Hello,

We supply groundsmen and marking contractors, and we want to add a laser-guided line marker: a spray cart that one person pushes, with a laser transmitter that stands on the grass at the end of the line. Our customers still stretch strings, which takes longer than the painting. We expect to sell 200 sets a year.

The operator walks at 1 m/s, and the cart's middle may wander 80 mm to either side, up to 5 degrees askew. The line must still be straight within 15 mm over 100 m. It must have clean edges, from the 50 mm of a running lane to the 120 mm of a football pitch. The paint is water-based and is sprayed at 3 bar. Please carry at least 20 litres, and run two hours on a charge. The cart's supply is 12 V, 90 W at most. Everything is used in wet grass and hosed down afterwards, so the electrics need IP55.

The whole set should weigh less than 60 kg empty, and the cart has to stand in a cage 1.1 m deep.

Two things are fixed. Use the wheels our customers already stock: 3.00-4, 260 mm in diameter, 85 mm wide, 20 mm bore, 75 mm hub. And the front must still take our unguided spray head. It hangs on a 14 mm pin that stands 88 mm out, with a groove 10 mm wide and 10 mm in diameter at the bottom, starting 38 mm from the mounting face. A flat tab beside the pin has to be held fast without tools.

The works cost should stay below 4,000 euros a set. The builder is a sheet-metal and machining shop with two fitters. There is money for six simple plastics tools at most.

Could you send us a proposal?

Kind regards

**Design reasoning**

**What has to move sideways**

The person pushes and the machine corrects. I have to cancel 80 mm of wander to either side at 1 m/s, on a cart that weighs about 70 kg with paint.

The first idea is to steer the front wheels. To shift the line by 50 mm with the cart turned by 5 degrees, it must roll 50 / tan 5° = 570 mm, and then straighten again, while the operator's hands work against it. The second idea is to let the cart wander and move only the spray head. At 2 m/s² a slide covers 50 mm in 2 × √(0.05 / 2) = 0.32 s, which is 0.32 m of walking. It moves about 5.3 kg. I take the slide.

Could the head sit between the wheels? There are 415 mm between the tyres. A 150 mm line and 200 mm of travel fill 350 mm of that, and the guide rods that carry the head come out at 483 mm. So the slide lies across under the chassis, midway between the axles, and the head hangs on the operator's right. With the arm in, the line is 552 mm from the cart's middle, well clear of the tyres.

**Where to look at the beam**

A receiver on the handlebar would be easy to wire, but it would be about 400 mm behind the nozzle. At 5 degrees askew that is 400 × sin 5° = 35 mm of error, more than twice what is allowed. So receiver and nozzle ride on the same carriage. With the nozzle upright in the middle of its settings, it stands within 30 mm of the photodiodes along the line, which costs at most 30 × sin 5° = 3 mm. The 215 mm between them sideways costs 215 × (1 − cos 5°) = 0.8 mm.

A round laser spot would miss the receiver wherever the ground rises or dips. I use a fan that is 10 degrees high, 17.5 m at 100 m, and 0.4 mrad wide, 40 mm at 100 m. Eighteen photodiodes in two staggered rows cover 45 mm without a gap.

**The slide and its drive**

Two hardened, chromed 16 mm rods run in four ball bushes, whose centres are 178 mm apart along the arm. My load case is a knock of 200 N from below on the head's cross tube with the arm fully out, 420 mm from the outer bushes. The tube lies 41 mm in front of the rods' middle, so the front rod takes 200 × (36 + 41) / 72 = 214 N. It sees 90 N m on 402 mm³, or 224 MPa, and its outer bush 214 × 598 / 178 = 719 N against the 1,180 N that this size bears at rest; its 774 N is the rating for travel. Rods of 12 mm would see 530 MPa and bend three times as far.

The force needed is 11 N to accelerate 5.3 kg, about 14 N to scrape the discs sideways, 5 N on a 10 % cross slope, and an assumed 10 N for seals and hose: 40 N. A leadscrew of 10 mm pitch would have to turn at 4,200 rpm for 0.7 m/s. A T5 belt on a 16-tooth pulley moves 80 mm a turn, so a 12 V gear motor of 0.6 N m and 530 rpm gives 47 N and 0.7 m/s directly. The idler's bolt slides in a slot to tension the belt.

Rubber buffers end the travel, with a magnetic sensor at each end. For transport, a T-handle draws a floating brass nut up under one rod and pinches it, so the bushes carry none of that force.

The beam, housing and upright are laser-cut and bent 5052 sheet, and the bearing blocks are milled 6061. Aluminium keeps the mass down, and at 200 sets a year none of this needs a tool. The blocks are dowelled to the beam with the rods in place, because a bent channel alone won't hold four bushes in line.

**A clean edge from 50 to 150 mm**

Two PVC discs of 140 mm roll on the ground and mask the spray. Fixed spacers would mean loose parts in wet grass. Instead, a spindle with right-hand and left-hand M12 threads lies inside the cross tube and moves both legs together. One turn of a hexagon key changes the width by 3.5 mm, and the thread holds itself.

The nozzle sits on a bar that swings and slides, so that its height and reach suit the tip; knobs clamp it.

The head lifts 110 mm by a cable from the handlebar. With its mass centre taken at 80 mm from the hinge and a 30 mm crank, the wire needs 18 N × 80 / 30 = 48 N; I allow 60 N. A catch holds the head up, with the discs 80 mm off the ground, and gravity lowers it.

**The transmitter**

It stands on three ball-jointed feet, two of them with handwheels. A collar clamps on the post for the coarse aim. A screw of 0.25 mm pitch at 50 mm radius then turns the laser by 5 mrad a turn, so 7 degrees of the knob are 10 mm at 100 m. Each laser has trim screws: they set the first fan true to the telescope, and a second one square to the first for corners.

The two ABS shells are moulded in aluminium tools without slides. The smaller housings are nylon powder prints, as each would otherwise need a tool of its own.

**The cart**

Two 25 × 25 × 2 steel rails carry a welded deck. If someone leans on the handlebar with 400 N, about what lifts the front wheels, each rail takes 54 N m at the rear axle: 41 MPa on 1,308 mm³.

The tank is rotationally moulded HDPE with blind inserts, so none of its mounting screws passes through its wall. The hood is vacuum-formed ASA. Counting the gutter under the hatch and the two shells, that makes five plastics tools.

A lead-acid block of 18 Ah lifts straight out through the hatch. It is heavier than a lithium pack, but the cost aim decides for it. Pump, filter and valves are bought units under the hood, so no paint enters the electronics housing.

The front plate carries the customer's grooved 14 mm pin and a clamp plate with a lever for the tab.

**Hose, leads and assembly**

No hose or lead slides through a seal. The paint hose hangs in a free loop of about 310 mm between housing and upright, which takes the stroke. An arch of about 500 mm after it takes the lift and the nozzle's settings. Receiver and panel leads plug into M12 sockets on the housing's back.

The arm is built and run on the bench, then bolted under the rails with four M8 bolts. Tank, pump and battery follow, then hood, wheels and handlebar, and the head last. The head pushes into its hinge until a sprung pin drops into a groove, so it comes off for cleaning. Two plugged holes in the beam give a key access to the belt clamp.

**Against the brief**

- Lines of 50 to 120 mm: met, 50 to 150 mm. Their clean edges are to be tested on grass. At the narrowest line, the nozzle's knob passes the disc screws by only about 1.5 mm.
- Wander of 80 mm: met, with 100 mm each way from mid-stroke, of which 5 degrees askew takes up to about 10 mm.
- Walking at 1 m/s: 5 degrees askew asks for 0.09 m/s sideways, and the slide gives 0.7. The drag of seals and hose is to be tested, as only 7 N are spare.
- Straight within 15 mm over 100 m: to be tested. The signal at 100 m is small, and I have only estimated it against daylight; that and the sum of all errors have to be worked out before release.
- 20 litres: met, about 25.
- 3 bar: missed at the nozzle, as the pump is rated for just that, and valve, hose and check valve take some of it. A pump of higher pressure, but still within 2 A, is needed; the pressure at the nozzle is then to be tested.
- 12 V, 90 W: missed on a full battery. With 5 A for the arm, 2 A for the pump and 0.4 A for the valve, 7.5 A are 90 W at 12 V, but 95 W at a charged block's 12.7 V. The arm's limit must drop to 4.5 A, or about 47 N.
- Two hours: 18 Ah / 7.5 A = 2.4 h on paper, but lead-acid gives only about 70 % at that rate, or 1.7 h: missed at full draw. The arm rarely draws its limit; its mean current is to be tested, and above 3.8 A a larger battery is needed. Transmitter: met, 0.7 Ah / 0.09 A = 7.8 h.
- IP55: to be tested under a jet, above all the greased laps of the arm's cover and of the transmitter's cowls.
- Below 60 kg: met. The budget is 48.5 kg, and the parts as drawn weigh nearer 52.
- Depth of 1.1 m: met, about 990 mm from the front pin to the released lift lever.
- Stock wheels: met, 20 mm bore on 19.95 mm axles.
- Unguided head: pin met, 14 mm thick and 88 mm out, with its groove from 38 to 48 mm. The tab's lever needs no tool, but the tab's thickness is still to be asked of the customer.
- Six tools: met with five.
- 4,000 euros, and 200 sets a year with two fitters: not costed or timed; parts and hours have to be added up. Cut sheet, printed housings, bought valves and the lead-acid battery serve it.

Two more points stay open. With the head on and the arm in, the cart is about 1,050 mm wide, so it won't pass a 1 m gate; the customer must say whether it has to. The transport lock has no sensor: the controller notices a locked arm only when the motor stalls, so the T-handle needs a switch.

Losing the beam shuts the spray, and the panel has a switch each for tracking and spray, but all of these go through the controller, and the arm can catch a hand or a bystander with up to 52 N, at up to 0.7 m/s. So a red emergency button faces the operator from the back of the panel, near the right-hand grip. It opens the coil circuit of a relay on the main board, which cuts the 12 V to arm, pump and valve whatever the controller does. The button latches. Once it is turned free, the controller keeps arm and spray off until their switches have been turned off and on again. How far the arm coasts after a stop is to be tested.

design.py (build123d, millimetres) builds the pieces and their assembly, and ends with product, the parts list, where each made piece names the folder of its shop programs. Its other words: bodies: what moves as one, the first standing still; joins: how the copies of a body hold; joints: a tree, each at 0 in the pose drawn; stops: copies that meet at the end of a range; couples: gears, screws, belts and cables; followers: pushed along until they touch; rolls: how it runs on the floor; springs: their two ends; cables: drawn only; order: each copy with the way it comes from, and how far; show: about six seconds of the product at work; along: threaded on before the wire is fixed; beside: lies by the product; carries: the load of its use; yearly: how many are made in a year; spec: the ratings, loads, sizes and flows of such a product; drives: what moves each axis; tools: tool points with their payload; tolerances: datums, sizes and fits that matter, by piece. Part 1 of 5:

FILE: design.py
"""Laser-guided line marker: a pushed spray cart, its powered side arm and spray head, and the laser transmitter on its base."""
import math
from functools import cache

from build123d import *

# The front is -y, the operator's right is -x, and the origin lies under the middle of the front axle.

# ---------------------------------------------------------------- chassis
TYRE_D, TYRE_W, HUB_L, TRACK, WHEELBASE = 260, 85, 75, 500, 420  # 3.00-4 wheels on 20 mm axles
AXLE_Z, AXLE_D, AXLE_L, AXLE_SEAT_L = TYRE_D / 2, 19.95, 620, 570
RAIL, RAIL_WALL, RAIL_X, RAIL_Z, RAIL_FRONT, RAIL_REAR = 25, 2, 120, 142, -100, 520
PLATE_T, FRONT_T = 5, 6  # lugs and hangers; front plate
LUG_X = RAIL_X + RAIL / 2
SPACER_D, SPACER_WALL, SPACER_L = 25, 2, TRACK / 2 - HUB_L / 2 - LUG_X - PLATE_T
SLEEVE_D, SLEEVE_WALL = 24, 1.5  # between the lugs: the axle's nuts clamp through it
DECK_T, DECK_Z, DECK_REAR = 3, RAIL_Z + RAIL + 3, 468  # the deck's top
POST_Y, SOCKET_D, SOCKET_WALL, SOCKET_TOP, KNOB_Z = 485, 26.9, 2, 500, 480
SOCKET_BOSS, SOCKET_SPIGOT, SOCKET_STUD = (12, 6), 9, 30
MOUNT_PIN, MOUNT_LEVER, MOUNT_BOLTS = (0, 102), (-52, 126), [(-50, 102), (86, 128)]  # x, z; the cart's front mount for its own unguided spray head, which is not part of this set
MOUNT_PIN_D, MOUNT_PIN_L, MOUNT_GROOVE = 14, 88, (38, 48)

# ---------------------------------------------------------------- tank and hood
TANK_W, TANK_FRONT, TANK_REAR, TANK_NOTCH_Y, TANK_WALL = 304, 184, 500, 466, 4
TANK_CROWN = [(TANK_FRONT, 458), (330, 483), (TANK_REAR, 462)]  # y, z
NECK_Y, NECK_D, NECK_TOP, NECK_HOLE, LID_D, LID_H = 322, 200, 508, 152, 216, 29
LID_RING_PCD, LID_RING_T, LID_PITCH, HOSE_D = 172, 4, 6, 8
TANK_NUTS, TANK_INSERT, CLIP_INSERT = [(x, y) for x in (-60, 60) for y in (300, 450)], (12, 14), (8, 10)  # blind moulded-in inserts: diameter, length
OUTLET, OUTLET_D, PORT_Z, PORT_D, DRAIN_AT, DRAIN_D = (83, 210), 16, 385, 60, (-55, 355), 24
CLIP_X, STRAINER_AT = -112, (0, 375)  # the lift cable's anchor on the tank's shoulder; the pick-up on its floor
CLIP_REACH, CLIP_T, SHEATH_D = 12, 1.2, 5  # P-clips: from screw to cable, thickness of the band
HOOD_W, HOOD_Z, HOOD_NOSE, HOOD_REAR, HOOD_T, HOOD_DRAFT = 312, 148, -112, 182, 3, 1.5
HOOD_R, HOOD_CENTRE, HOOD_EDGE_R, HOOD_NOSE_R = 410, (280, 60), 30, 150  # the crown is an arc about y, z
HOOD_SCREWS_Y, HOOD_SCREW_Z, NOTCH_D, NOTCH_Y, HOSE_Z = (-40, 140), 157, 22, HOOD_REAR - 8, 190
HATCH_W, HATCH_L, HATCH_SLOPE, HATCH_R, HATCH_GAP = 236, 332, 41.2, (35, 85), 2  # angles count from the crown's top
HINGE_SLOPE, HINGE_X, HINGE_LIFT, LEAF_T, HATCH_OPEN = 17, 68, 4.5, 4, 132
HINGE_HOLES = {"hood": [(-11, 12), (11, 12)], "hatch": [(0, -16), (0, -40)]}
GRIP_SLOPE, GRIP_D = 55, 80
LEDGE_LAP, LEDGE_UNDER, LEDGE_T, LEDGE_H, GUTTER_R, GUTTER_DEPTH, GUTTER_IN = 5.5, 9, 1.3, 42.5, 6, 3, 1  # the gutter laps under hood and hatch
HOOD_SEAL, HOOD_SEAL_SQUEEZE, HOOD_SEAL_Z = 10, 3, 300

# ---------------------------------------------------------------- under the hood
BATTERY, BATTERY_AT, TERMINALS = (181, 77, 167), (-14, 98), [(-76, 24), (76, 24)]  # 12 V 18 Ah block; it lifts straight out through the hatch
STRAP_X, STRAP_W, STRAP_T, STRAP_RISE = 45, 20, 0.8, 20
TRAY_T, TRAY_H, TIE_ROD_Y, TIE_ROD_L, BATTERY_BAR_T, JACK_X, JACK_Y, ISOLATOR_X = 2, 22, 48, 200, 4, -22, -68, -50
PUMP_AT, PUMP_FEET = (-26, -14), [(x, y) for x in (-30, 30) for y in (-29, 29)]
BOTTLE, BOTTLE_AT, BOTTLE_FEET, BOTTLE_PORT_X = (56, 108, 205), (117, 112), [(-31, -63), (-19, -63)], 14
VALVE_AT, VALVE_FEET, VALVE_PORT_Z = (-72, 39), [(-27, -11), (27, 11)], 13
SELECTOR_AT, FILTER_AT, SIDE_FEET, FUSE_AT, FEET_X = (OUTLET[0], 28), (OUTLET[0], -34), [(-22, -7), (-22, 7)], (-70, -68), 20

# ---------------------------------------------------------------- handlebar
BAR_D, BAR_WALL, BAR_R, BAR_FOOT_Z, BAR_KNEE_Z = 22, 2, 75, 420, 602
BAR_CORNER_X, BAR_Y, BAR_Z = 273, 689, 969
HORN_D, HORN_WALL, HORN_R, HORN_BEND, HORN_RISE, HORN_TIP, HORN_START = 20, 2, 50, 39, 93, 48, 5
HORN_ROUND, HORN_SKEW = 55, 22  # where a horn leaves the hoop's corner, and how far it leans back
CAP_W, CAP_L, CAP_H, CAP_SCREW_Y, CLAMP_GAP = 20, 44, 15, 16, 1
LEVER_X, LEVER_PIVOT, LEVER_TURN, LEVER_ARM, LEVER_T = 56, (0, 28), -8, 46, 5
LEVER_SADDLE_X, CATCH_AT, CATCH_REACH, CATCH_OPEN, CATCH_PIN_R = -46, (-38, 24), 30, 60, 11
COIL_D, COIL_H, COIL_WIRE, SPRING_HOOK = 7.2, 4.2, 0.7, 16  # the catch's torsion spring
PANEL_X, PANEL_BOX, PANEL_CENTRE, PANEL_FLOOR, PANEL_BEVEL = -152, (70, 68, 68), (-58, -55), -9, 18
CASE_WALL, PANEL_PLATE_T, PANEL_GLAND = 2.5, 3, (-76, 20)
GASKET_T, GASKET_GAP, COLLAR_D = 2, 1.4, 5  # foam gaskets: a lid seats on collars round its screws
PANEL_SCREWS = [(x, y) for x in (-21, 21) for y in (-29, 29)]
PANEL_SWITCHES, LAMP_PITCH, PANEL_LAMP_Y = [(-10, -17), (10, -17)], 8, 6
BOARD_T, PANEL_BOARD, PANEL_BOARD_Y, PANEL_BOARD_HOLES = 1.6, (42, 28), 8, [(-16.5, 0), (16.5, 0)]
PANEL_LAMPS = [(k * LAMP_PITCH, PANEL_BOARD_Y + PANEL_LAMP_Y) for k in (-1, 0, 1)]
PANEL_PLUGS = {"lead": (0, -9), "run": (-14, -9), "spray": (14, -9), "stop": (0, -3.5)}
EMERGENCY_Z, EMERGENCY_RING = 40, (36, 16.2, 3)  # so high, the button's head passes over the crossbar when the panel comes off

# ---------------------------------------------------------------- arm
ARM_Y, STROKE = 211, 200
BEAM_W, BEAM_T, BEAM_R, BEAM_TOP, BEAM_BOTTOM, BEAM_ENDS, BEAM_LID_T = 118, 3, 4, RAIL_Z - PLATE_T, 72, (-358, 180), 1.5
ROD_D, ROD_Y, ROD_Z, ROD_SEAT, ROD_CHROME = 16, 36, 92, 10, 0.02
ROD_GROUND = ROD_D - 0.01 - 2 * ROD_CHROME  # 16 h6 once it is chromed
BUSH_D, BUSH_L, KEEPER_Y, WIPER_D, WIPER_L, BUFFER_L = 28, 37, 18.4, 24, 5, 20  # LM16 ball bushes
BLOCK_W, BLOCK_L, END_BLOCK_L, TAIL_L = 111, 45, 25, 20
OUTER_X, INNER_X, END_X = BEAM_ENDS[0], -180, BEAM_ENDS[1] - END_BLOCK_L
TAIL_X = INNER_X + BLOCK_L + BUFFER_L + STROKE
ARM_BOLT_X, ARM_BOLT_Y, BLOCK_SCREW_Y, LID_SCREW_Y = 167, 40, 22, 12
DOWEL_D, DOWEL_L, DOWEL_Y, DOWEL_IN = 5, 12, 44, 34  # two dowels locate each bearing block in the beam
BLOCK_SCREWS_X = (OUTER_X + BLOCK_L / 2, -ARM_BOLT_X, ARM_BOLT_X)
MOTOR_X, MOTOR_PCD, BELT_SPAN, BELT_Z = -242, 32, 375, 117.5
BELT_PITCH, BELT_W, PULLEY_TEETH, BELT_BACK, BELT_TIP = 5, 10, 16, 0.5, 1.7  # T5
PULLEY_R, IDLER_X, IDLER_W = BELT_PITCH * PULLEY_TEETH / 2 / math.pi, MOTOR_X + BELT_SPAN, 15
IDLER_POST_L, CLAMP_T, CLAMP_SCREW_Z = BEAM_TOP - BEAM_T - BELT_Z - IDLER_W / 2, 7, 8
BELT_SQUEEZE, FOAM_T, FOAM_GAP = 0.1, 3, 2
CLAMP_TEETH, CLAMP_SLOT, CLAMP_RIB, CLAMP_DEPTH = 4, 2.5, 1, BELT_BACK + BELT_TIP - BELT_SQUEEZE  # slots for the belt's T5 teeth
BELT_PHASE = (TAIL_X + TAIL_L / 2 - MOTOR_X) % BELT_PITCH  # a gap between two teeth lies in the middle of the clamp
SENSOR_L, SENSOR_OUT, SENSOR_THREAD, MAGNET = 45, 5, 15, (8, 4)  # a buffer gives 7 at most, so 8 stay in front of a sensor
HOME_SENSOR, END_SENSOR, HOME_MAGNET = (0, 26), (-27, 20), (0, 24)  # across and up from the rods' middle
END_MAGNET, MAGNET_LUG = END_SENSOR, 14  # a lug of the tail block holds the magnet on its sensor's axis
COVER_IN, COVER_OUT, COVER_TOP, COVER_T, COVER_R, COVER_HEM_Z, SLOT_W = -195, -362, 447, 2, 30, 130, 32
COVER_SCREWS = [(-210, 390), (-210, 345), (-210, 175), (-290, 120)]  # x, z
COVER_W = BEAM_W + 0.5  # inside: the welded cover slips over the bent beam and back plate
BACK_FLANGE, BACK_SCREW_X = 24, -213
GLANDS, ARM_SOCKETS = [(-42, z) for z in (220, 250, 280)], [(36, 270), (36, 420)]  # battery, pump, valve; receiver, panel: y from the arm's middle, z
LEAD_PLUG_D, LEAD_PLUG_H = 15, 30  # a moulded-on plug: it comes out of its socket between housing and tank
LEAD_PLUG_BEND = LEAD_PLUG_H - LEAD_PLUG_D / 2
BACK_CLIP, COVER_CLIP, UPRIGHT_CLIP = (5, 250), (27, 360), (22, 318)  # screws of the paint hose's clips, likewise
MAIN_BOARD, MAIN_BOARD_Z, STANDOFF_L, STANDOFF_D = (90, 100), 345, 12, 4.2
MAIN_PLUGS = {"battery": (27, -41), "pump": (11, -41), "valve": (-5, -41), "motor": (-21, -41), "encoder": (-24, 30), "home": (-6, 30), "end": (3, 37), "receiver": (15, 43), "panel": (-20, 43)}
MAIN_BOARD_HOLES = [(x, y) for x in (-40, 40) for y in (-45, 45)]
SENSOR_HOLES, SENSOR_HOLE_D = [(-298, 0), (-229, -28)], 12
LOCK_X, LOCK_D, LOCK_PITCH, LOCK_PAD_H, LOCK_TOP, LOCK_PIN_Z, LOCK_THREAD = -275, 10, 1.5, 3, 495, 482, 60
LOCK_Z = ROD_Z + ROD_D / 2 + LOCK_PITCH + LOCK_PAD_H  # one turn short of the rod
LOCK_BODY, LOCK_NECK, LOCK_JAW, LOCK_PLAY, LOCK_TAPPED, CIRCLIP = 25, 16, 16, 0.2, (5, 31), (15.2, 1)  # the floating nut round the rod
FOOT_L, FOOT_POCKET = 47, 28
FOOT_X = OUTER_X - BUFFER_L - FOOT_L
ROD_X = FOOT_X + FOOT_L - ROD_SEAT
ROD_L = TAIL_X + ROD_SEAT - ROD_X
UPRIGHT_Y, UPRIGHT_W, UPRIGHT_FLANGE, UPRIGHT_Z = 238, 76, 52, (120, 412)
UPRIGHT_SCREWS = [(y, z) for y in (222, 254) for z in (135, 162)]
STOP_Z, STOP_SCREWS_Y, LIFT_CABLE = 244, (216, 230), (-442, 199)
RECEIVER, RECEIVER_AT, RECEIVER_LID_T, SHIELD_L, WINDOW_Y = (70, 165, 27), (-337, 279, 232), 3, 38, 47.5
RECEIVER_SCREWS = [(x, y) for x in (-30, 30) for y in (-77.5, 17.5, 77.5)]
RECEIVER_FEET, BRACKET_SCREWS = [(x, y) for x in (-18, 18) for y in (-35, 35)], [(60, -40), (60, 40)]
RECEIVER_BOARD, RECEIVER_BOARD_Z, RECEIVER_PLUG = (50, 130), 13, (0, 57.5)
RECEIVER_BOARD_HOLES, RECEIVER_WINDOW = [(x, y) for x in (-20, 20) for y in (-60, 60)], (54, 20, 2)
PHOTO_PITCH, PHOTO_COUNT, PHOTO_ROWS = 2.5, 18, 8.2  # diodes 2.7 wide in two staggered rows: 45 wide, without a gap

# ---------------------------------------------------------------- spray head
HEAD_X, PIVOT_Y, PIVOT_Z, PIVOT_D, PIVOT_BORE, PIVOT_BOSS = -552, 170, 140, 15.95, 18, 40
DISC_D, DISC_T, LEG_L, LEG_T, LEG_ANGLE, HEAD_LIFT = 140, 4, 118, 5, 5, 110
HEAD_FLOAT, DISC_PCD, HUB_FLANGE = 10, 30, 7  # the discs can sink 10 degrees further, into a hollow
LIFT_RANGE = [math.degrees(math.asin((DISC_D / 2 + lift - PIVOT_Z) / LEG_L)) - LEG_ANGLE for lift in (0, HEAD_LIFT)]
TUBE_D, TUBE_BORE, TUBE_ENDS, TUBE_SLOT, TUBE_SCREW_IN = 25, 20, (-134, 112), 8, 9
LINE_W, WIDTH_TRAVEL, SPINDLE_D, SPINDLE_PITCH, JOURNAL_D = 100, 25, 12, 1.75, 8  # lines of 50 to 150
NUT_L, NUT_D, TONGUE_T, TONGUE_L, LEG_SCREWS, HUB_W = 25, 19.94, 7.94, 37, (20, 31), 12
LEG_X = LINE_W / 2 + HUB_W
SPINDLE_PLAY = 0.4  # endwise, between the tube's two plugs
CRANK_T, CRANK_R, CRANK_CABLE, CRANK_PCD, STOP_R, STOP_ANGLE = 5, 48, (30, 8), 38, 40, -50
PIVOT_PLUG = TUBE_ENDS[1] + CRANK_T - LEG_X - WIDTH_TRAVEL
PIVOT_FLANGE, PIVOT_FLANGE_D, PLUG_L, PLUG_NOSE, LATCH_ROOT, LATCH_PIN = 8.8, 48, 20, 14, 12, 5
TUBE_COLLAR_D, TUBE_COLLAR_L = 30, 17  # closes the slotted end of the tube round the pivot's plug
PIVOT_GROOVE = FOOT_X + FOOT_L / 2 - HEAD_X - TUBE_ENDS[1] - CRANK_T
HOLDER_ANGLE, HOLDER_W, HOLDER_L, HOLDER_TOP, HOLDER_RISE, HOLDER_D = 37, 24, 32, 34, 20.5, 12
REACH, REACH_TRAVEL, NOZZLE_OFFSET, NOZZLE_LUG, GRIP_T, STUD = 100, 30, 26, 3, 1, 16
TILT_PAD_D, TILT_PAD_T, GUIDE_FLAT, SEAL_T = 22, 2, 1, 2
LUG_Z = -TILT_PAD_T - GRIP_T
HOLDER_RANGE, NOZZLE_RANGE = [-105, 175], [-54, 134]  # they set the nozzle from 0 to 200 above the ground
G18, G18_PITCH = 9.728, 0.907  # ISO 228 G1/8

# ---------------------------------------------------------------- transmitter and its base
BASE_AT, BASE_TURN, BASE_Z, BASE_T, SLIDE_T = (-607, 880), 13, 87, 8, 5
BASE_OUTLINE = [(0, 0), (-92, -348), (-31, -417), (54, -417), (118, -176), (600, -176), (665, -130), (665, -46), (600, 0)]
LEVEL_SCREWS, FIXED_LEG, HAND_SLOT = [(84, -30), (10, -388)], (645, -88), (-4, -131)
LEVEL_ROD_L, LEG_ROD_L, ROD_FOOT, BALL_D, FOOT_H, BOSS_H, BOSS_SPIGOT = 200, 100, 10, 14, 24, 44, 20  # a rod is measured from the middle of its ball
SLIDE_SIZE, SLIDE_AT, SLIDE_TRAVEL = (310, 164), (445, -88), 20
SLIDE_GUIDES, SLIDE_KNOB, POST_AT = [(-105, 0), (25, 0)], (-42, 38), (108, 0)
POST_PCD, POST_H, POST_FLANGE_T, SPIGOT_D, SPIGOT_L, TURN_LOCK_Z = 28, 50, 6, 25, 27, 64
COLLAR_TOP, COLLAR_R, COLLAR_SIDE, COLLAR_ARM, COLLAR_TURN = 106, 25, 34, (60, 17), 90  # the clamped collar, on which the turntable is aimed finely
THRUST, THRUST_Z, TABLE_D, TABLE_T, TABLE_SCREW_L, PRELOAD_GAP = (42, 25, 11), 96.5, 116, 8, 10, 0.8  # thrust ball bearing 51105
TABLE_FOOT = THRUST_Z + 0.5
TANGENT_R, TANGENT_Z, TANGENT_PIN, TANGENT_PLAY, AIM_PITCH, AIM_SPRING_L, AIM_BUSH = 50, 99, 6, 5, 0.25, 22, (10, 20)
SHELL_Z, SHELL_SEAM, SHELL_TOP, SHELL_WALL, SHELL_GRIP, SHELL_DRAFT = 120, 178, 215, 3, 8, 0.8
SHELL_LOW = [(SHELL_Z, 124, 38), (145, 178, 48), (SHELL_SEAM, 204, 52)]  # z, across, corner radius
SHELL_HIGH = [(SHELL_SEAM, 204, 52), (201, 196, 50), (SHELL_TOP, 172, 44)]
SHELL_LIP, LIP_LEAN = 1, 15  # the upper shell seats on this lip of the lower one, which hides the gasket
SHELL_SCREWS = [p for s in (-44, 8, 60) for p in ((-76, -s), (s, 76))] + [(62, -62)]
OPTICS_SCREWS = [(x, y) for x in (-22, 22) for y in (-22, 22)]
STEP_Z, STEP_FROM, STEP_T, VENT_AT, VENT_D = 199, 40, 1, (30, 165), 16  # the seam's step round the rear corner; the vent in the side wall: y, z
OPTICS, LASER_Z, LASER_OFFSET, SCOPE_Z, SCOPE_DOWEL = (60, 60, 56), 164, 17, 194, (8.5, 0)
LASER_D, LASER_TAIL, LASER_FLAT, LASER_BORE, FULCRUM, FULCRUM_D, TRIM_REACH, TRIM_PITCH = 12, 8, 0.5, 14, 12, 4, 14, 0.5
COWL_Y, COWL_Z, COWL_TOP, COWL_BACK, CHIN_Y = 108, 180, 218, 60, 104
LEVEL_AT, LEVEL_PCD, LEVEL_GAP, CONE_SCREWS, LASER_SWITCH, TRANSMITTER_WINDOW = (-47, 47), 28, 1.6, [(-28, 0), (28, 0)], (56, -28), (58, 54, 2)
SWITCH_SEAL, SWITCH_GROOVE = (8, 1.5), 1.1  # the O-ring in the switch's shoulder
LASER_JACK, JACK_WAY, PACK, PACK_AT, SCOPE_SEAL_Z = (-48, 0), 14, (11, 32, 45), (35.5, -14), 42
CHARGE_BOARD, CHARGE_BOARD_Z, CHARGE_BOARD_HOLES, BOARD_SPACER_L = (58, 32), 141.5, [(-12, -9), (12, -9)], 6
CHARGE_PLUGS = {name: (20 - 10 * k, 11) for k, name in enumerate(("socket", "laser 1", "laser 2", "switch", "pack"))}

PITCH = {3: 0.5, 4: 0.7, 5: 0.8, 6: 1, 8: 1.25, 10: 1.5, 12: 1.75}
CLEAR = {3: 3.4, 4: 4.5, 5: 5.5, 6: 6.6, 8: 9, 10: 10.5}
CLINCH = {4: (5.4, 7.9), 5: (6.4, 8.7)}  # self-clinching nuts: hole, body
LEAD_IN, PILOT, BOND_LINE = 0.5, 2.3, 0.1  # chamfer of seats; pilot hole of a 2.9 screw in plastic; glue
LOW = (Align.CENTER, Align.CENTER, Align.MIN)
UP, DOWN, LEFT, RIGHT, REAR, FRONT = (0, 0, 1), (0, 0, -1), (1, 0, 0), (-1, 0, 0), (0, 1, 0), (0, -1, 0)
XP, XN, YP, YN = LEFT, RIGHT, REAR, FRONT  # the same ways, for use in a piece's own frame


# ---------------------------------------------------------------- features
def at(point, way=UP, x=None):
    return Location(Plane(origin=point, x_dir=x, z_dir=way))


def spots(points, way=UP, frame=Location(), x=None):
    return [frame * at(point, way, x) for point in points]


def polar(r, angle):
    return r * math.cos(math.radians(angle)), r * math.sin(math.radians(angle))


def circle_of(d, count, start=0):
    return [polar(d / 2, start + 360 * k / count) for k in range(count)]


def level(points, z):
    return [(x, y, z) for x, y in points]


def slab(xs, ys, zs, mode=Mode.ADD):
    with Locations((min(xs), min(ys), min(zs))):
        Box(*(max(v) - min(v) for v in (xs, ys, zs)), align=Align.MIN, mode=mode)


def boss(points, way, d, length, mode=Mode.ADD):
    with Locations(*[at(p, way) for p in points]):
        Cylinder(d / 2, length, align=LOW, mode=mode)


def hole(points, way, d, depth):
    boss(points, way, d, depth, Mode.SUBTRACT)


def tapped(points, way, d, depth):
    """A blind thread, and the tap drill's hole beyond it."""
    hole(points, way, d, depth)
    hole(points, way, round(d - PITCH[d], 1), depth + 2.5 * PITCH[d])


def seat(points, way, d, depth):
    """A fitting bore with its lead-in."""
    hole(points, way, d, depth)
    with Locations(*[at(p, way) for p in points]):
        Cone(d / 2 + LEAD_IN, d / 2, LEAD_IN, align=LOW, mode=Mode.SUBTRACT)


def turned(*corners, mode=Mode.ADD):
    """Revolves an outline of (diameter, z) about z."""
    with BuildSketch(Plane.XZ) as half:
        Polygon(*[(d / 2, z) for d, z in corners], align=None)
    revolve(half.sketch, Axis.Z, mode=mode)


def hexagon(z, across, height, mode=Mode.ADD):
    with BuildSketch(Plane.XY.offset(z)) as section:
        RegularPolygon(across / 2, 6, major_radius=False)
    extrude(section.sketch, height, mode=mode)


def rounded(plane, corners, radius):
    """A sketch of a polygon with round corners."""
    with BuildSketch(plane) as outline:
        Polygon(*corners, align=None)
        fillet(outline.vertices(), radius)
    return outline.sketch


def folded(plane, corners, thickness, radius):
    """The section of a bent sheet: corners run along its outside, with the metal on their left."""
    points = [Vector(p) for p in corners]
    normals = [Vector(a.Y - b.Y, b.X - a.X).normalized() for a, b in zip(points, points[1:])]
    mitres = [(a + b) / (1 + a.dot(b)) for a, b in zip([normals[0], *normals], [*normals, normals[-1]])]
    inner = [p + m * thickness for p, m in zip(points, mitres)]
    with BuildSketch(plane) as section:
        with BuildLine():
            FilletPolyline(*points, radius=radius + thickness)
            FilletPolyline(*inner, radius=radius)
            Line(points[0], inner[0])
            Line(points[-1], inner[-1])
        make_face()
    return section.sketch


# ---------------------------------------------------------------- standard parts
@cache
def make_cap_screw(d, length):
    """ISO 4762."""
    head = {3: 5.5, 4: 7, 5: 8.5, 6: 10, 8: 13}[d]
    with BuildPart() as screw:
        turned((0, -length), (0.8 * d, -length), (d, 0.1 * d - length), (d, 0), (head, 0), (head, 0.9 * d), (head - 0.18 * d, d), (0, d))
        hexagon(0.45 * d, {3: 2.5, 4: 3, 5: 4, 6: 5, 8: 6}[d], d, Mode.SUBTRACT)
    return screw.part


@cache
def make_button_screw(d, length):
    """ISO 7380."""
    head, high = {3: 5.7, 4: 7.6, 5: 9.5, 6: 10.5}[d], 0.55 * d
    with BuildPart() as screw:
        turned((0, -length), (0.8 * d, -length), (d, 0.1 * d - length), (d, 0), (head, 0), (head, 0.15 * high), (0.9 * head, 0.4 * high), (0.68 * head, 0.78 * high), (0.42 * head, high), (0, high))
        hexagon(0.35 * high, {3: 2, 4: 2.5, 5: 3, 6: 4}[d], d, Mode.SUBTRACT)
    return screw.part


@cache
def make_sunk_screw(d, length):
    """ISO 10642."""
    with BuildPart() as screw:
        turned((0, -length), (0.8 * d, -length), (d, 0.1 * d - length), (d, -0.62 * d), (2.24 * d, 0), (0, 0))
        hexagon(-0.4 * d, 0.6 * d, d, Mode.SUBTRACT)
    return screw.part


@cache
def make_hex_bolt(d, length):
    """ISO 4017."""
    with BuildPart() as bolt:
        turned((0, -length), (0.8 * d, -length), (d, 0.1 * d - length), (d, 0), (0, 0))
        hexagon(0, {6: 10, 8: 13}[d], {6: 4, 8: 5.3}[d])
    return bolt.part


@cache
def make_tapping_screw(length):
    with BuildPart() as screw:
        turned((0, -length), (0.6, -length), (2.9, 2.3 - length), (2.9, 0), (5.5, 0), (5.5, 1.4), (3.6, 2.4), (0, 2.4))
        slab((-1.4, 1.4), (-0.3, 0.3), (1.1, 3), Mode.SUBTRACT)
        slab((-0.3, 0.3), (-1.4, 1.4), (1.1, 3), Mode.SUBTRACT)
    return screw.part


@cache
def make_nut(d, across, height, collar=0):
    """ISO 4032 and 4035; with a collar, ISO 10511."""
    with BuildPart() as nut:
        hexagon(0, across, height)
        if collar:
            turned((0, height), (0.94 * across, height), (0.8 * across, height + collar), (0, height + collar))
        hole([(0, 0, 0)], UP, d, height + collar)
    return nut.part


@cache
def make_ring(outside, bore, length):
    """Washers, sleeves and inserts."""
    with BuildPart() as ring:
        Cylinder(outside / 2, length, align=LOW)
        hole([(0, 0, 0)], UP, bore, length)
    return ring.part


@cache
def make_clinch_nut(d):
    shank, body = CLINCH[d]
    with BuildPart() as nut:
        turned((d, -0.9), (shank, -0.9), (shank, 0), (body, 0), (body, 2), (d, 2))
    return nut.part


@cache
def make_e_clip():
    """DIN 6799, for a groove of 4."""
    with BuildPart() as clip:
        add(make_ring(9, 4, 0.7))
        slab((0, 5), (-1.67, 1.67), (0, 0.7), Mode.SUBTRACT)
    return clip.part


@cache
def make_o_ring(bore, cord):
    with BuildPart() as ring:
        Torus((bore + cord) / 2, cord / 2)
    return ring.part


@cache
def make_insert():
    with BuildPart() as insert:
        turned((4, 0), (5, 0), (5, -6), (4, -6))
    return insert.part


@cache
def make_pin(d, start, end):
    """Dowels, set screws and threaded rod."""
    with BuildPart() as pin:
        boss([(0, 0, start)], UP, d, end - start)
        chamfer(pin.edges().filter_by(GeomType.CIRCLE), min(0.1 * d, 0.6))
    return pin.part


@cache
def make_shoulder_screw(d, length, thread, tip, head, high):
    with BuildPart() as screw:
        turned((0, -tip), (0.8 * thread, -tip), (thread, 0.5 - tip), (thread, 0), (d - 0.02, 0), (d - 0.02, length), (head, length), (head, length + high), (0, length + high))
        hexagon(length + 0.45 * high, d / 2, high, Mode.SUBTRACT)
    return screw.part


@cache
def make_wing_nut(d, span, high):
    """DIN 315."""
    with BuildPart() as wings:
        turned((0, 0), (2 * d + 0.5, 0), (1.7 * d, high / 2), (0, high / 2))
        for side in (-1, 1):
            extrude(rounded(Plane.XZ, [(side * 0.6 * d, 1), (side * span / 2, 0.5 * high), (side * span / 2, high), (side * 0.3 * span, high), (side * 0.6 * d, 0.45 * high)], 1), 1.2, both=True)
        hole([(0, 0, 0)], UP, d, high)
    return wings.part


@cache
def make_star_knob(d, stud):
    """DIN 6336."""
    across, hub, high = {5: (25, 8, 16), 6: (32, 10, 21)}[d]
    with BuildPart() as knob:
        Cylinder(6, hub, align=LOW)
        with BuildSketch(Plane.XY.offset(hub)):
            Circle(across / 2)
            with PolarLocations(across / 2 + 2, 7):
                Circle(0.16 * across, mode=Mode.SUBTRACT)
        extrude(amount=high - hub)
        boss([(0, 0, 0)], DOWN, d, stud)
    return knob.part


@cache
def make_clamping_lever(length, stud):
    with BuildPart() as lever:
        turned((0, -stud), (6, -stud), (6, 0), (13, 0), (13, 6), (18, 6), (16, 24), (12, 26), (0, 26))
        boss([(0, 0, 17)], (1, 0, 0.18), 11, length)
    return lever.part


@cache
def make_gland():
    with BuildPart() as gland:
        turned((0, -8), (12, -8), (12, 5.5), (16.7, 5.5), (16.7, 16), (15.9, 17), (12, 22), (0, 22))
        hexagon(0, 15, 3.5)
        hole([(0, 0, -8)], UP, 6.5, 30)
    return gland.part


@cache
def make_grommet(size, bore, panel):
    with BuildPart() as grommet:
        turned((bore, 2), (size + 4, 2), (size + 4, 0), (size, 0), (size, -panel), (size + 2, -panel), (size, -panel - 2), (bore, -panel - 2))
    return grommet.part


@cache
def make_toggle_switch():
    with BuildPart() as switch:
        slab((-6.5, 6.5), (-4, 4), (-13, -3))
        slab((-5, 5), (-0.4, 0.4), (-18, -13))
        turned((0, -3), (6, -3), (6, 5), (2.7, 5), (3.2, 13.5), (2, 14.7), (0, 14.7))
    return switch.part


def make_main_switch():
    with BuildPart() as switch:
        slab((-14.5, 14.5), (-8.75, 8.75), (-20, 0))
        for x in (-9.5, 0):
            slab((x - 0.4, x + 0.4), (-3.15, 3.15), (-28, -20))
        turned((0, 0), (12, 0), (12, 12), (4, 12), (6, 27.5), (4, 29.5), (0, 29.5))
    return switch.part


def make_push_switch():
    with BuildPart() as switch:
        turned((0, -14), (12, -14), (12, -6), (14, -6), (14, -3), (12, -3), (12, -3 - SWITCH_GROOVE), (8, -3 - SWITCH_GROOVE), (8, 5.5), (5, 5.5), (5, 10), (0, 10))
        slab((-4, 4), (-0.3, 0.3), (-19, -14))
    return switch.part


@cache
def make_charge_socket(mouth, pin):
    with BuildPart() as socket:
        turned((0, -13), (6.5, -13), (6.5, -8), (8, -8), (8, 0), (10, 0), (10, 2), (mouth, 2), (mouth, -7), (pin, -7), (pin, 1), (0, 1))
    return socket.part


def make_socket_cap():
    with BuildPart() as cap:
        turned((0, 12), (7, 12), (5, 4), (14, 4), (14, 0), (9.2, 0), (9.2, 2), (0, 2))
    return cap.part


def make_switch_boot():
    with BuildPart() as boot:
        turned((12, 6), (15, 6), (14, 10), (9, 14), (9, 25), (5, 27.5), (0, 27.5), (0, 26), (7, 25), (7, 10), (12, 8.5))
        hexagon(0, 17, 6)
        hole([(0, 0, 0)], UP, 12, 6)
    return boot.part


@cache
def make_arm_socket():
    """IEC 61076-2-101, M12; it goes in from behind the wall."""
    with BuildPart() as socket:
        turned((0, -13), (9, -13), (9, -9), (16, -9), (16, -3), (20, -3), (20, 0), (16, 0), (16, 10), (12, 10), (12, 1), (0, 1))
    return socket.part


@cache
def make_lead_plug():
    """IEC 61076-2-101, M12, angled, moulded on to its lead."""
    with BuildPart() as plug:
        turned((0, 0), (12, 0), (12, 8.5), (LEAD_PLUG_D, 8.5), (LEAD_PLUG_D, LEAD_PLUG_H - 1.5), (LEAD_PLUG_D - 3, LEAD_PLUG_H), (0, LEAD_PLUG_H))
        boss([(0, 0, LEAD_PLUG_BEND)], XP, 11, 29)
        hole([(29, 0, LEAD_PLUG_BEND)], XN, 5, 12)
    return plug.part


@cache
def make_cable_clip(d):
    axis = [(CLIP_REACH, -5, d / 2 + CLIP_T)]
    with BuildPart() as clip:
        slab((-5, CLIP_REACH), (-5, 5), (0, 2 * CLIP_T))
        boss(axis, YP, d + 2 * CLIP_T - 0.1, 10)
        hole(axis, YP, d, 10)
        hole([(0, 0, 0)], UP, 4.4, 3)
    return clip.part


# ---------------------------------------------------------------- wheels and chassis
@cache
def make_wheel_rim():
    with BuildPart() as rim:
        turned((47, 36.5), (52, 36.5), (52, 8), (88, 8), (95, 30), (120, 32), (122, 30), (122, 27.5), (100, 27.5),
               (100, -27.5), (122, -27.5), (122, -30), (120, -32), (95, -30), (88, -8), (52, -8), (52, -36.5), (47, -36.5))
        turned((43, -22.5), (47, -22.5), (47, 22.5), (43, 22.5))  # shoulder between the bearings
        boss(level(circle_of(70, 4, 45), -13), UP, 11, 26)  # bolts of the two halves
        hole([(37, 0, 8)], DOWN, 8, 6)  # valve
    return rim.part


@cache
def make_wheel_valve():
    with BuildPart() as valve:
        turned((0, 2), (8, 2), (8, 24), (10, 24), (10, 36), (0, 36))
    return valve.part


@cache
def make_wheel_bearings():
    with BuildPart() as bearings:
        Cylinder(12.5, HUB_L)
        boss([(0, 0, 22.5), (0, 0, -36.5)], UP, 47, 14)
        Cylinder(10, HUB_L, mode=Mode.SUBTRACT)
    return bearings.part


@cache
def make_tyre():
    middle = (TYRE_D + 100) / 4
    with BuildPart() as tyre:
        with BuildSketch(Plane.XZ):
            with Locations((middle, 0)):
                RectangleRounded(80, TYRE_W, 37.6)
            with Locations((58, 0)):
                Rectangle(16, 55)
            with Locations((middle, 0)):
                RectangleRounded(64, TYRE_W - 12, 30, mode=Mode.SUBTRACT)
            with Locations((54, 55), (54, -55)):
                Rectangle(16, 55, mode=Mode.SUBTRACT)  # room for the rim's flanges
            with Locations(*[(TYRE_D / 2 - 0.4 * k * k, 5.5 * k) for k in (-5, -3, -1, 1, 3, 5)]):
                Rectangle(7, 2.5, mode=Mode.SUBTRACT)  # grooves of the tread
        revolve(axis=Axis.Z)
    return tyre.part


@cache
def make_rail():
    with BuildPart() as rail:
        with BuildSketch():
            RectangleRounded(RAIL, RAIL, RAIL_WALL + 1)
            RectangleRounded(RAIL - 2 * RAIL_WALL, RAIL - 2 * RAIL_WALL, 1, mode=Mode.SUBTRACT)
        extrude(amount=RAIL_REAR - RAIL_FRONT)
    return rail.part


@cache
def make_rail_plug():
    with BuildPart() as plug:
        for across, radius, length in ((RAIL, RAIL_WALL + 1, 4), (RAIL - 2 * RAIL_WALL, 1, -12)):
            with BuildSketch():
                RectangleRounded(across, across, radius)
            extrude(amount=length)
        slab((-8, 8), (-8, 8), (-12, 0), Mode.SUBTRACT)
    return plug.part


@cache
def make_axle_lug():
    with BuildPart() as lug:
        extrude(rounded(Plane.XY, [(-18, -19), (18, -19), (30, 29), (-30, 29)], 8), PLATE_T)
        hole([(0, 0, 0)], UP, 20.3, PLATE_T)
    return lug.part


@cache
def make_hanger():
    """Carries the arm under a rail; the origin lies between its two bolts."""
    inner = RAIL_X - RAIL / 2 - 6 - ARM_BOLT_X
    with BuildPart() as hanger:
        extrude(rounded(Plane.XY, [(inner, -55), (14, -55), (14, 55), (inner, 55)], 6), PLATE_T)
        hole([(0, s * ARM_BOLT_Y, 0) for s in (-1, 1)], UP, CLEAR[8], PLATE_T)
        hole([(0, s * BLOCK_SCREW_Y, 0) for s in (-1, 1)], UP, 10.5, PLATE_T)  # locate on the beam's screw heads
        with BuildSketch():
            with Locations((IDLER_X - ARM_BOLT_X, 0)):
                SlotOverall(23, 14.5)  # room for the head of the idler's bolt
        extrude(amount=PLATE_T, mode=Mode.SUBTRACT)
    return hanger.part


def make_front_plate():
    half, top = LUG_X + 3, RAIL_Z + RAIL + 6
    with BuildPart() as plate:
        extrude(rounded(Plane.XY, [(-half, top), (-half, 136), (-78, 136), (-78, 88), (68, 88), (104, 118), (104, 136), (half, 136), (half, top)], 6), FRONT_T)
        hole([(*MOUNT_PIN, 0)], UP, CLEAR[10], FRONT_T)
        hole([(46, 116, 0)], UP, 12, FRONT_T)
        hole(level([MOUNT_LEVER, *MOUNT_BOLTS], 0), UP, 6, FRONT_T)
    return plate.part


def make_clamp_plate():
    with BuildPart() as plate:
        with BuildSketch():
            with Locations((-80, 114)):
                SlotOverall(96, 46)
        extrude(amount=PLATE_T)
        hole(level([MOUNT_LEVER, MOUNT_BOLTS[0]], 0), UP, CLEAR[6], PLATE_T)
    return plate.part


def make_mount_pin():
    start, end = MOUNT_GROOVE
    with BuildPart() as pin:
        turned((0, -20), (8, -20), (10, -19), (10, 0), (MOUNT_PIN_D, 0), (MOUNT_PIN_D, start), (10, start), (10, end), (MOUNT_PIN_D, end),
               (MOUNT_PIN_D, MOUNT_PIN_L - 1), (MOUNT_PIN_D - 2, MOUNT_PIN_L), (0, MOUNT_PIN_L))
    return pin.part


def hood_side(z, wall=0):
    """Half the hood's width at this height."""
    return HOOD_W / 2 - wall - (z - HOOD_Z) * math.tan(math.radians(HOOD_DRAFT))


def on_hood_side(side, y, wall=0):
    return at((side * hood_side(HOOD_SCREW_Z, 0), y, HOOD_SCREW_Z), (side, 0, math.tan(math.radians(HOOD_DRAFT)))) * Pos(0, 0, -wall)


def shifted(points, by):
    return [(x + by[0], y + by[1]) for x, y in points]


PAIR = [(-FEET_X, 0), (FEET_X, 0)]
DECK_SCREWS = [p for feet, place in ((BOTTLE_FEET, BOTTLE_AT), (PUMP_FEET, PUMP_AT), (SIDE_FEET, SELECTOR_AT), (SIDE_FEET, FILTER_AT), (VALVE_FEET, VALVE_AT), (PAIR, FUSE_AT)) for p in shifted(feet, place)]
TIE_RODS = shifted([(0, -TIE_ROD_Y), (0, TIE_ROD_Y)], BATTERY_AT)


def make_deck():
    low, high, flat = hood_side(HOOD_Z, HOOD_T), hood_side(DECK_Z, HOOD_T), 144
    with BuildPart() as deck:
        extrude(folded(Plane.XZ.offset(70), [(low, HOOD_Z), (high, DECK_Z), (-high, DECK_Z), (-low, HOOD_Z)], DECK_T, DECK_T), -240)
        extrude(rounded(Plane.XY.offset(DECK_Z), [(-flat + 12, RAIL_FRONT), (flat - 12, RAIL_FRONT), (flat, -84), (flat, DECK_REAR), (-flat, DECK_REAR), (-flat, -84)], 6), -DECK_T)
        with BuildSketch(Plane.XY.offset(DECK_Z)):
            with Locations((0, 375)):
                RectangleRounded(170, 110, 20)
            with Locations((0, 240)):
                RectangleRounded(170, 80, 20)
        extrude(amount=-DECK_T, mode=Mode.SUBTRACT)
        hole(level(DECK_SCREWS, DECK_Z), DOWN, CLEAR[4], DECK_T)
        hole(level(TIE_RODS, DECK_Z), DOWN, CLEAR[6], DECK_T)
        hole(level(TANK_NUTS, DECK_Z), DOWN, 9, DECK_T)  # room for the tank to grow in the sun
        with Locations(*[on_hood_side(s, y, HOOD_T) for s in (-1, 1) for y in HOOD_SCREWS_Y]):
            Cylinder(CLINCH[5][0] / 2, 8, mode=Mode.SUBTRACT)
    return deck.part


@cache
def make_socket():
    with BuildPart() as socket:
        add(make_ring(SOCKET_D, SOCKET_D - 2 * SOCKET_WALL, SOCKET_TOP - RAIL_Z - RAIL))
        hole([(0, 0, KNOB_Z - RAIL_Z - RAIL)], XP, SOCKET_SPIGOT + 0.2, SOCKET_D)
        hole([(0, -SOCKET_D, 14)], YP, 4, 2 * SOCKET_D)  # drain
    return socket.part


@cache
def make_socket_boss():
    d, length = SOCKET_BOSS
    with BuildPart() as part:
        turned((6, -SOCKET_WALL), (SOCKET_SPIGOT, -SOCKET_WALL), (SOCKET_SPIGOT, 0), (d, 0), (d, length), (6, length))
    return part.part


@cache
def make_axle():
    end, seat_end = AXLE_L / 2, AXLE_SEAT_L / 2
    half = [(AXLE_D, seat_end - 1), (AXLE_D - 2, seat_end), (12, seat_end), (12, end - 1.2), (9.6, end), (0, end)]
    with BuildPart() as axle:
        turned(*[(d, -z) for d, z in half[::-1]], *half)
    return axle.part


def make_axle_sleeve():
    return make_ring(SLEEVE_D, SLEEVE_D - 2 * SLEEVE_WALL, 2 * LUG_X)


def make_axle_spacer():
    return make_ring(SPACER_D, SPACER_D - 2 * SPACER_WALL, SPACER_L)


# ---------------------------------------------------------------- tank
CROWN = Edge.make_three_point_arc(*TANK_CROWN)
TANK_CLIP = at((CLIP_X, CROWN.arc_center.X, CROWN.arc_center.Y + CROWN.radius), UP, RIGHT)  # where the crown is level


def insert_boss(size, wall):
    """An insert, or the plastic that closes over it."""
    with BuildPart() as part:
        boss([(0, 0, -1)], UP, size[0] + 2 * wall, size[1] + wall + 1)
        if wall:
            fillet(part.faces().sort_by(Axis.Z)[-1].edges(), wall)
    return part.part


@cache
def tank_body(wall):
    """The tank's outside, or the room inside a wall."""
    with BuildPart() as body:
        with BuildSketch(Plane.XY.offset(DECK_Z + wall)) as plan:
            half = [(TANK_W / 2, 0), (TANK_W / 2, TANK_NOTCH_Y), (104, TANK_NOTCH_Y), (80, TANK_REAR)]
            Polygon(*half, *[(-x, y) for x, y in half[::-1]], align=None)
            fillet([v for v in plan.vertices() if v.Y > 0 and abs(v.X) != 104], 28)
            fillet([v for v in plan.vertices() if abs(abs(v.X) - 104) < 0.01], 14)
            if wall:
                offset(amount=-wall)
        extrude(amount=NECK_TOP)
        with BuildSketch(Plane.YZ):
            with Locations(CROWN.arc_center):
                Circle(CROWN.radius - wall)
        extrude(amount=TANK_W, both=True, mode=Mode.INTERSECT)
        slab((-TANK_W, TANK_W), (-10, TANK_FRONT + wall), (0, NECK_TOP), Mode.SUBTRACT)
        rim = [e for e in body.edges() if e.bounding_box().max.Y > TANK_FRONT + 10]
        fillet([e for e in rim if e.bounding_box().min.Z > 400], 24 - wall)
        fillet([e for e in body.edges() if e.bounding_box().max.Y > TANK_FRONT + 10 and e.bounding_box().max.Z < DECK_Z + 10], 14 - wall)
        fillet(body.faces().sort_by(Axis.Y)[0].edges(), 10 - wall)
        boss([(0, NECK_Y, 440)], UP, NECK_D - 2 * wall, NECK_TOP - wall - 440)
        fillet(body.faces().sort_by(Axis.Z)[-1].edges(), 7 - wall)
        fillet([e for e in body.edges() if e.geom_type == GeomType.BSPLINE and abs(e.bounding_box().max.X) < NECK_D / 2 + 1 and abs((e @ 0.5).Y - NECK_Y) < NECK_D / 2 + 1], 8 + wall)
        add([place * insert_boss(TANK_INSERT, wall) for place in spots(level(TANK_NUTS, DECK_Z))], mode=Mode.SUBTRACT)
        add(TANK_CLIP * Rot(180, 0, 0) * insert_boss(CLIP_INSERT, wall), mode=Mode.SUBTRACT)
    return body.part


def make_tank():
    with BuildPart() as tank:
        add(tank_body(0))
        add(tank_body(TANK_WALL), mode=Mode.SUBTRACT)
        hole([(0, NECK_Y, NECK_TOP)], DOWN, NECK_HOLE, 10)
        hole(level(shifted(circle_of(LID_RING_PCD, 6), (0, NECK_Y)), NECK_TOP), DOWN, PILOT, 10)
        hole([(*DRAIN_AT, DECK_Z)], UP, DRAIN_D, 10)
        hole([(OUTLET[0], TANK_FRONT, OUTLET[1])], REAR, OUTLET_D + 0.5, 10)
        hole([(0, TANK_REAR, PORT_Z)], FRONT, PORT_D, 10)
    return tank.part


def make_lid_ring():
    with BuildPart() as ring:
        turned((144, LID_RING_T), (188, LID_RING_T), (188, 0), (NECK_HOLE - 1, 0), (NECK_HOLE - 1, -16), (144, -16))
        hole(level(circle_of(LID_RING_PCD, 6), 0), UP, 3.2, LID_RING_T)
    return ring.part


def make_tank_lid():
    with BuildPart() as lid:
        turned((0, 19), (132, 19), (132, -16), (144, -16), (144, 0), (156, 0), (156, 3), (144, 3), (144, 19), (184, 21), (190, LID_H - 3), (LID_D - 6, LID_H - 3), (LID_D - 6, 0),
               (LID_D, 0), (LID_D, LID_H - 2), (LID_D - 4, LID_H), (186, LID_H), (178, 24), (0, 22))
        with BuildSketch(Plane.YZ):
            with Locations((0, 22)):
                Trapezoid(176, 14, 20, align=(Align.CENTER, Align.MIN))
        extrude(amount=7, both=True)  # grip
        turned((0, 22), (52, 22), (52, 36), (46, 40), (20, 42), (18, 46), (0, 46))  # breather
    return lid.part


@cache
def make_tank_nut(size, thread):
    with BuildPart() as insert:
        Cylinder(size[0] / 2, size[1], align=LOW)
        hole([(0, 0, 0)], UP, thread, size[1] - 2)
    return insert.part


def make_tank_outlet():
    with BuildPart() as outlet:
        turned((8, -28), (13, -28), (13, -16), (OUTLET_D, -15), (OUTLET_D, 0), (26, 0), (26, 3), (15, 3), (15, 18), (8, 18), (8, 6), (6, 6), (6, -16), (8, -16))
    return outlet.part


def make_foot_strainer():
    with BuildPart() as strainer:
        turned((40, 0), (44, 0), (44, 11), (38, 14), (0, 14), (0, 11), (40, 9))
        boss([(0, -19, 7)], YN, 13, 15)
        hole([(0, -34, 7)], YP, 8, 18)
        for x in (-8, 8):
            slab((x - 5, x + 5), (0, 24), (0, 3), Mode.SUBTRACT)  # the paint runs in along the floor
    return strainer.part


def make_port_plug():
    with BuildPart() as plug:
        turned((0, 0), (PORT_D - 12, 0), (PORT_D - 12, -12), (PORT_D - 4, -12), (PORT_D + 3, -5), (PORT_D + 3, -TANK_WALL), (PORT_D + 1.6, -TANK_WALL), (PORT_D + 1.6, 0), (96, 0),
               (96, 6), (92, 8), (80, 8), (76, 4), (16, 4), (14, 9), (0, 9))
    return plug.part


def make_drain_plug():
    with BuildPart() as plug:
        turned((0, -8), (DRAIN_D - 3, -8), (DRAIN_D + 3, -5), (DRAIN_D + 3, -TANK_WALL), (DRAIN_D + 1, -TANK_WALL), (DRAIN_D + 1, 0), (38, 0), (38, 4), (10, 4), (14, 16), (0, 16))
    return plug.part


# ---------------------------------------------------------------- hood
def on_hood(slope, x=0, along=0, lift=0):
    """A frame on the hood's crown: z points out of it, y up the slope."""
    return Location((x, *HOOD_CENTRE), (slope - math.degrees(along / HOOD_R), 0, 0)) * Pos(0, 0, HOOD_R + lift)


def hinge_holes(leaf, lift=0):
    return [on_hood(HINGE_SLOPE, s * HINGE_X + x, y, lift) for s in (-1, 1) for x, y in HINGE_HOLES[leaf]]


@cache
def hood_body(wall):
    """The hood's outside, or the room inside a wall; both run on past the trim."""
    floor, top, nose = HOOD_Z - 30, HOOD_CENTRE[1] + HOOD_R + 10, HOOD_NOSE + wall
    lean = math.tan(math.radians(HOOD_DRAFT))
    with BuildPart() as body:
        with BuildSketch(Plane.YZ) as profile:
            with Locations(HOOD_CENTRE):
                Circle(HOOD_R - wall)
            Polygon((nose - 30 * lean, floor), (HOOD_REAR + 30, floor), (HOOD_REAR + 30, top), (nose + (top - HOOD_Z) * lean, top), align=None, mode=Mode.INTERSECT)
            fillet([v for v in profile.vertices() if v.X < 0 and v.Y > floor + 1], HOOD_NOSE_R - wall)
        extrude(amount=HOOD_W, both=True)
        with BuildSketch(Plane.XZ):
            Polygon(*[(s * hood_side(z, wall), z) for s, z in ((1, floor), (1, top), (-1, top), (-1, floor))], align=None)
        extrude(amount=HOOD_W, both=True, mode=Mode.INTERSECT)
        fillet([e for e in body.edges() if abs(e.center().X) > 100 and e.center().Z > floor + 1 and e.center().Y < HOOD_REAR], HOOD_EDGE_R - wall)
    return body.part


def hatch_outline(gap=0):
    with BuildSketch(Plane(on_hood(HATCH_SLOPE, lift=10))) as outline:
        Rectangle(HATCH_W + 2 * gap, HATCH_L + 2 * gap)
        fillet(outline.vertices().group_by(Axis.Y)[-1], HATCH_R[0] + gap)
        fillet(outline.vertices().group_by(Axis.Y)[0], HATCH_R[1] + gap)
    return outline.sketch

def crown(lift, origin=(0, *HOOD_CENTRE)):
    """The cylinder of the hood's crown."""
    return Solid.make_cylinder(HOOD_R + lift, 2 * HOOD_W, Plane(Vector(origin) - (HOOD_W, 0, 0), x_dir=DOWN, z_dir=LEFT))


def make_hood():
    with BuildPart() as hood:
        add(hood_body(0))
        add(hood_body(HOOD_T), mode=Mode.SUBTRACT)
        slab((-HOOD_W, HOOD_W), (HOOD_NOSE - 10, HOOD_REAR), (HOOD_Z, NECK_TOP), Mode.INTERSECT)
        extrude(hatch_outline(HATCH_GAP), -70, mode=Mode.SUBTRACT)
        with Locations(*hinge_holes("hood")):
            Cylinder(CLEAR[4] / 2, 12, mode=Mode.SUBTRACT)
        with Locations(*[on_hood_side(s, y) for s in (-1, 1) for y in HOOD_SCREWS_Y]):
            Cylinder(CLEAR[5] / 2, 12, mode=Mode.SUBTRACT)
        hole([(-HOOD_W / 2, NOTCH_Y, z) for z in (HOSE_Z, *[z for _, z in GLANDS])], XP, NOTCH_D, 12)  # open to the rear: hose and leads stay when the hood comes off
    return hood.part


def make_hatch():
    with BuildPart() as blank:
        extrude(hatch_outline(), -70)
        add(crown(0), mode=Mode.INTERSECT)
    with BuildPart() as hatch:
        thicken(blank.faces().filter_by(GeomType.CYLINDER).sort_by(SortBy.AREA)[-1], -HOOD_T)
        with Locations(on_hood(GRIP_SLOPE)):
            Cylinder(GRIP_D / 2, 20, mode=Mode.SUBTRACT)
        with Locations(*hinge_holes("hatch")):
            Cylinder(CLEAR[4] / 2, 12, mode=Mode.SUBTRACT)
    return hatch.part


def under_ledge(sink):
    """What lies so far under the ledge's top: the hood's inside, less the round gutter."""
    with BuildPart() as guide:
        extrude(hatch_outline(-GUTTER_IN), -70)
        add(crown(GUTTER_R - GUTTER_DEPTH - HOOD_T), mode=Mode.INTERSECT)
        split(bisect_by=Plane.YZ)
    path = Wire([e for e in guide.faces().filter_by(GeomType.CYLINDER).sort_by(SortBy.AREA)[-1].edges() if e.center().X > 1])
    with BuildSketch(Plane(path @ 0, z_dir=path % 0)) as section:
        Circle(GUTTER_R + sink)
    half = sweep(section.sketch, path, mode=Mode.PRIVATE)
    return on_hood(HATCH_SLOPE).inverse() * (hood_body(HOOD_T + sink) - half - half.mirror(Plane.YZ))


def make_hatch_ledge():
    """A gutter under the whole gap. The hatch lies on its inner lip; water runs down it and spills out through the gap at the nose."""
    with BuildPart() as ledge:
        with BuildSketch():
            Rectangle(*[size + 2 * (HATCH_GAP + LEDGE_LAP) for size in (HATCH_W, HATCH_L)])
        extrude(amount=-LEDGE_H)
        extrude(on_hood(HATCH_SLOPE).inverse() * hatch_outline(-LEDGE_UNDER), -70, mode=Mode.SUBTRACT)
        add(under_ledge(0), mode=Mode.INTERSECT)
        add(under_ledge(LEDGE_T), mode=Mode.SUBTRACT)
    return ledge.part


def make_hood_seal():
    """Stuck inside the hood's rear edge; it presses on the tank's front."""
    end = TANK_FRONT + HOOD_SEAL_SQUEEZE
    with BuildPart() as seal:
        add(hood_body(HOOD_T))
        add(hood_body(HOOD_T + HOOD_SEAL), mode=Mode.SUBTRACT)
        slab((-HOOD_W, HOOD_W), (end - HOOD_SEAL, end), (HOOD_SEAL_Z, NECK_TOP), Mode.INTERSECT)
    return seal.part


def make_hatch_grip():
    axis, rim = (0, 0, -HOOD_R), GRIP_D - 0.6
    with BuildPart() as grip:
        turned((0, -30), (46, -30), (70, -19), (rim, -7.5), (96, -7.5), (96, 0), (rim - 4, 0), (rim - 4, -7), (67, -17.5), (45, -28), (0, -28))
        add(crown(-HOOD_T, axis), mode=Mode.INTERSECT)
        turned((rim - 4, -7), (rim, -7), (rim, 0), (rim - 4, 0))
        with BuildSketch(Plane.YZ):
            Polygon((-38, 0), (-38, -7), (-34, -18), (-23, -29), (23, -29), (34, -18), (38, -7), (38, 0), align=None)
        extrude(amount=3.5, both=True)  # finger rib
        add(crown(0, axis), mode=Mode.INTERSECT)
    return grip.part


@cache
def make_hinge_leaf(leaf):
    axis = (0, 0, -HOOD_R)
    outline = [(-20, 0), (20, 0), (20, 19), (-20, 19)] if leaf == "hood" else [(-20, -5), (-8, -50), (8, -50), (20, -5), (7.8, -5), (7.8, 0), (-7.8, 0), (-7.8, -5)]
    with BuildPart() as part:
        extrude(rounded(Plane.XY.offset(-5), outline, 1.5), 10)
        add(crown(LEAF_T, axis), mode=Mode.INTERSECT)
        add(crown(0, axis), mode=Mode.SUBTRACT)
        if leaf == "hood":
            slab((-8, 8), (-1, 5), (-1, 10), Mode.SUBTRACT)
            boss([(-20, 0, HINGE_LIFT), (8, 0, HINGE_LIFT)], XP, 8, 12)
            boss([(-10, 0, HINGE_LIFT)], XP, 3, 20)
        else:
            boss([(-7.8, 0, HINGE_LIFT)], XP, 8, 15.6)
            hole([(-10, 0, HINGE_LIFT)], XP, 3.1, 20)
        with Locations(*[Location((x, 0, -HOOD_R), (-math.degrees(y / HOOD_R), 0, 0)) * Pos(0, 0, HOOD_R) for x, y in HINGE_HOLES[leaf]]):
            Cylinder(CLEAR[4] / 2, 12, mode=Mode.SUBTRACT)
    return part.part


# ---------------------------------------------------------------- under the hood
def make_battery_tray():
    x, y = BATTERY[0] / 2 + 1 + TRAY_T, BATTERY[1] / 2 + 1 + TRAY_T
    with BuildPart() as tray:
        extrude(folded(Plane.XZ, [(-x, TRAY_H), (-x, 0), (x, 0), (x, TRAY_H)], TRAY_T, TRAY_T), y - 7, both=True)
        extrude(folded(Plane.YZ, [(-y, TRAY_H), (-y, 0), (y, 0), (y, TRAY_H)], TRAY_T, TRAY_T), x - 7, both=True)
        hole([(-50, 0, 0), (50, 0, 0)], UP, 12, TRAY_T)  # plug welds
    return tray.part


def make_battery():
    with BuildPart() as battery:
        Box(*BATTERY, align=LOW)
        chamfer(battery.edges(), 2)
        for x, y in TERMINALS:
            slab((x - 6, x + 6), (y - 6, y + 6), (BATTERY[2], BATTERY[2] + 8))
    return battery.part


@cache
def make_battery_strap():
    y, top = BATTERY[1] / 2, BATTERY[2]
    half = [(y - 2, 0), (y, 2), (y, top), (15, top + STRAP_RISE)]
    with BuildPart() as strap:
        with BuildSketch(Plane.YZ):
            Polygon(*half, *[(-u, v) for u, v in half[::-1]], align=None)
            offset(amount=STRAP_T)
            Polygon(*half, *[(-u, v) for u, v in half[::-1]], align=None, mode=Mode.SUBTRACT)
        extrude(amount=STRAP_W / 2, both=True)
    return strap.part


@cache
def make_terminal_boot():
    with BuildPart() as boot:
        with BuildSketch():
            RectangleRounded(17, 17, 3)
        extrude(amount=12)
        Box(11.6, 11.6, 8, align=LOW, mode=Mode.SUBTRACT)
        hole([(0, 0, 0)], UP, 7.5, 12)
    return boot.part


def make_battery_bar():
    with BuildPart() as bar:
        tab, front, end = ISOLATOR_X - 16, JACK_Y - 11, TIE_ROD_Y + 9
        extrude(rounded(Plane.XY, [(tab, front), (11, front), (11, end), (-11, end), (-11, JACK_Y + 11), (tab, JACK_Y + 11)], 5), BATTERY_BAR_T)
        hole([(ISOLATOR_X, JACK_Y, 0)], UP, 12.2, BATTERY_BAR_T)
        hole([(0, -TIE_ROD_Y, 0), (0, TIE_ROD_Y, 0)], UP, CLEAR[6], BATTERY_BAR_T)
        hole([(JACK_X, JACK_Y, 0)], UP, 8.2, BATTERY_BAR_T)
    return bar.part


def foot_plate(size, holes, shift=0):
    """The flat foot of a bought unit, with its screw holes."""
    with BuildSketch() as foot:
        with Locations((shift, 0)):
            RectangleRounded(*size, 4)
        with Locations(*holes):
            Circle(CLEAR[4] / 2, mode=Mode.SUBTRACT)
    extrude(foot.sketch, 4)


def make_pump():
    with BuildPart() as pump:
        foot_plate((76, 72), PUMP_FEET)
        slab((-25, 25), (-12, 12), (4, 16))
        boss([(-70, 0, 36)], XP, 46, 105)  # motor
        slab((35, 72), (-27, 27), (9, 63))  # diaphragm head
        boss([(54, -38, 36)], YP, 15, 76)
        hole([(54, -38, 36)], YP, 8, 12)
        hole([(54, 38, 36)], YN, 8, 12)
    return pump.part
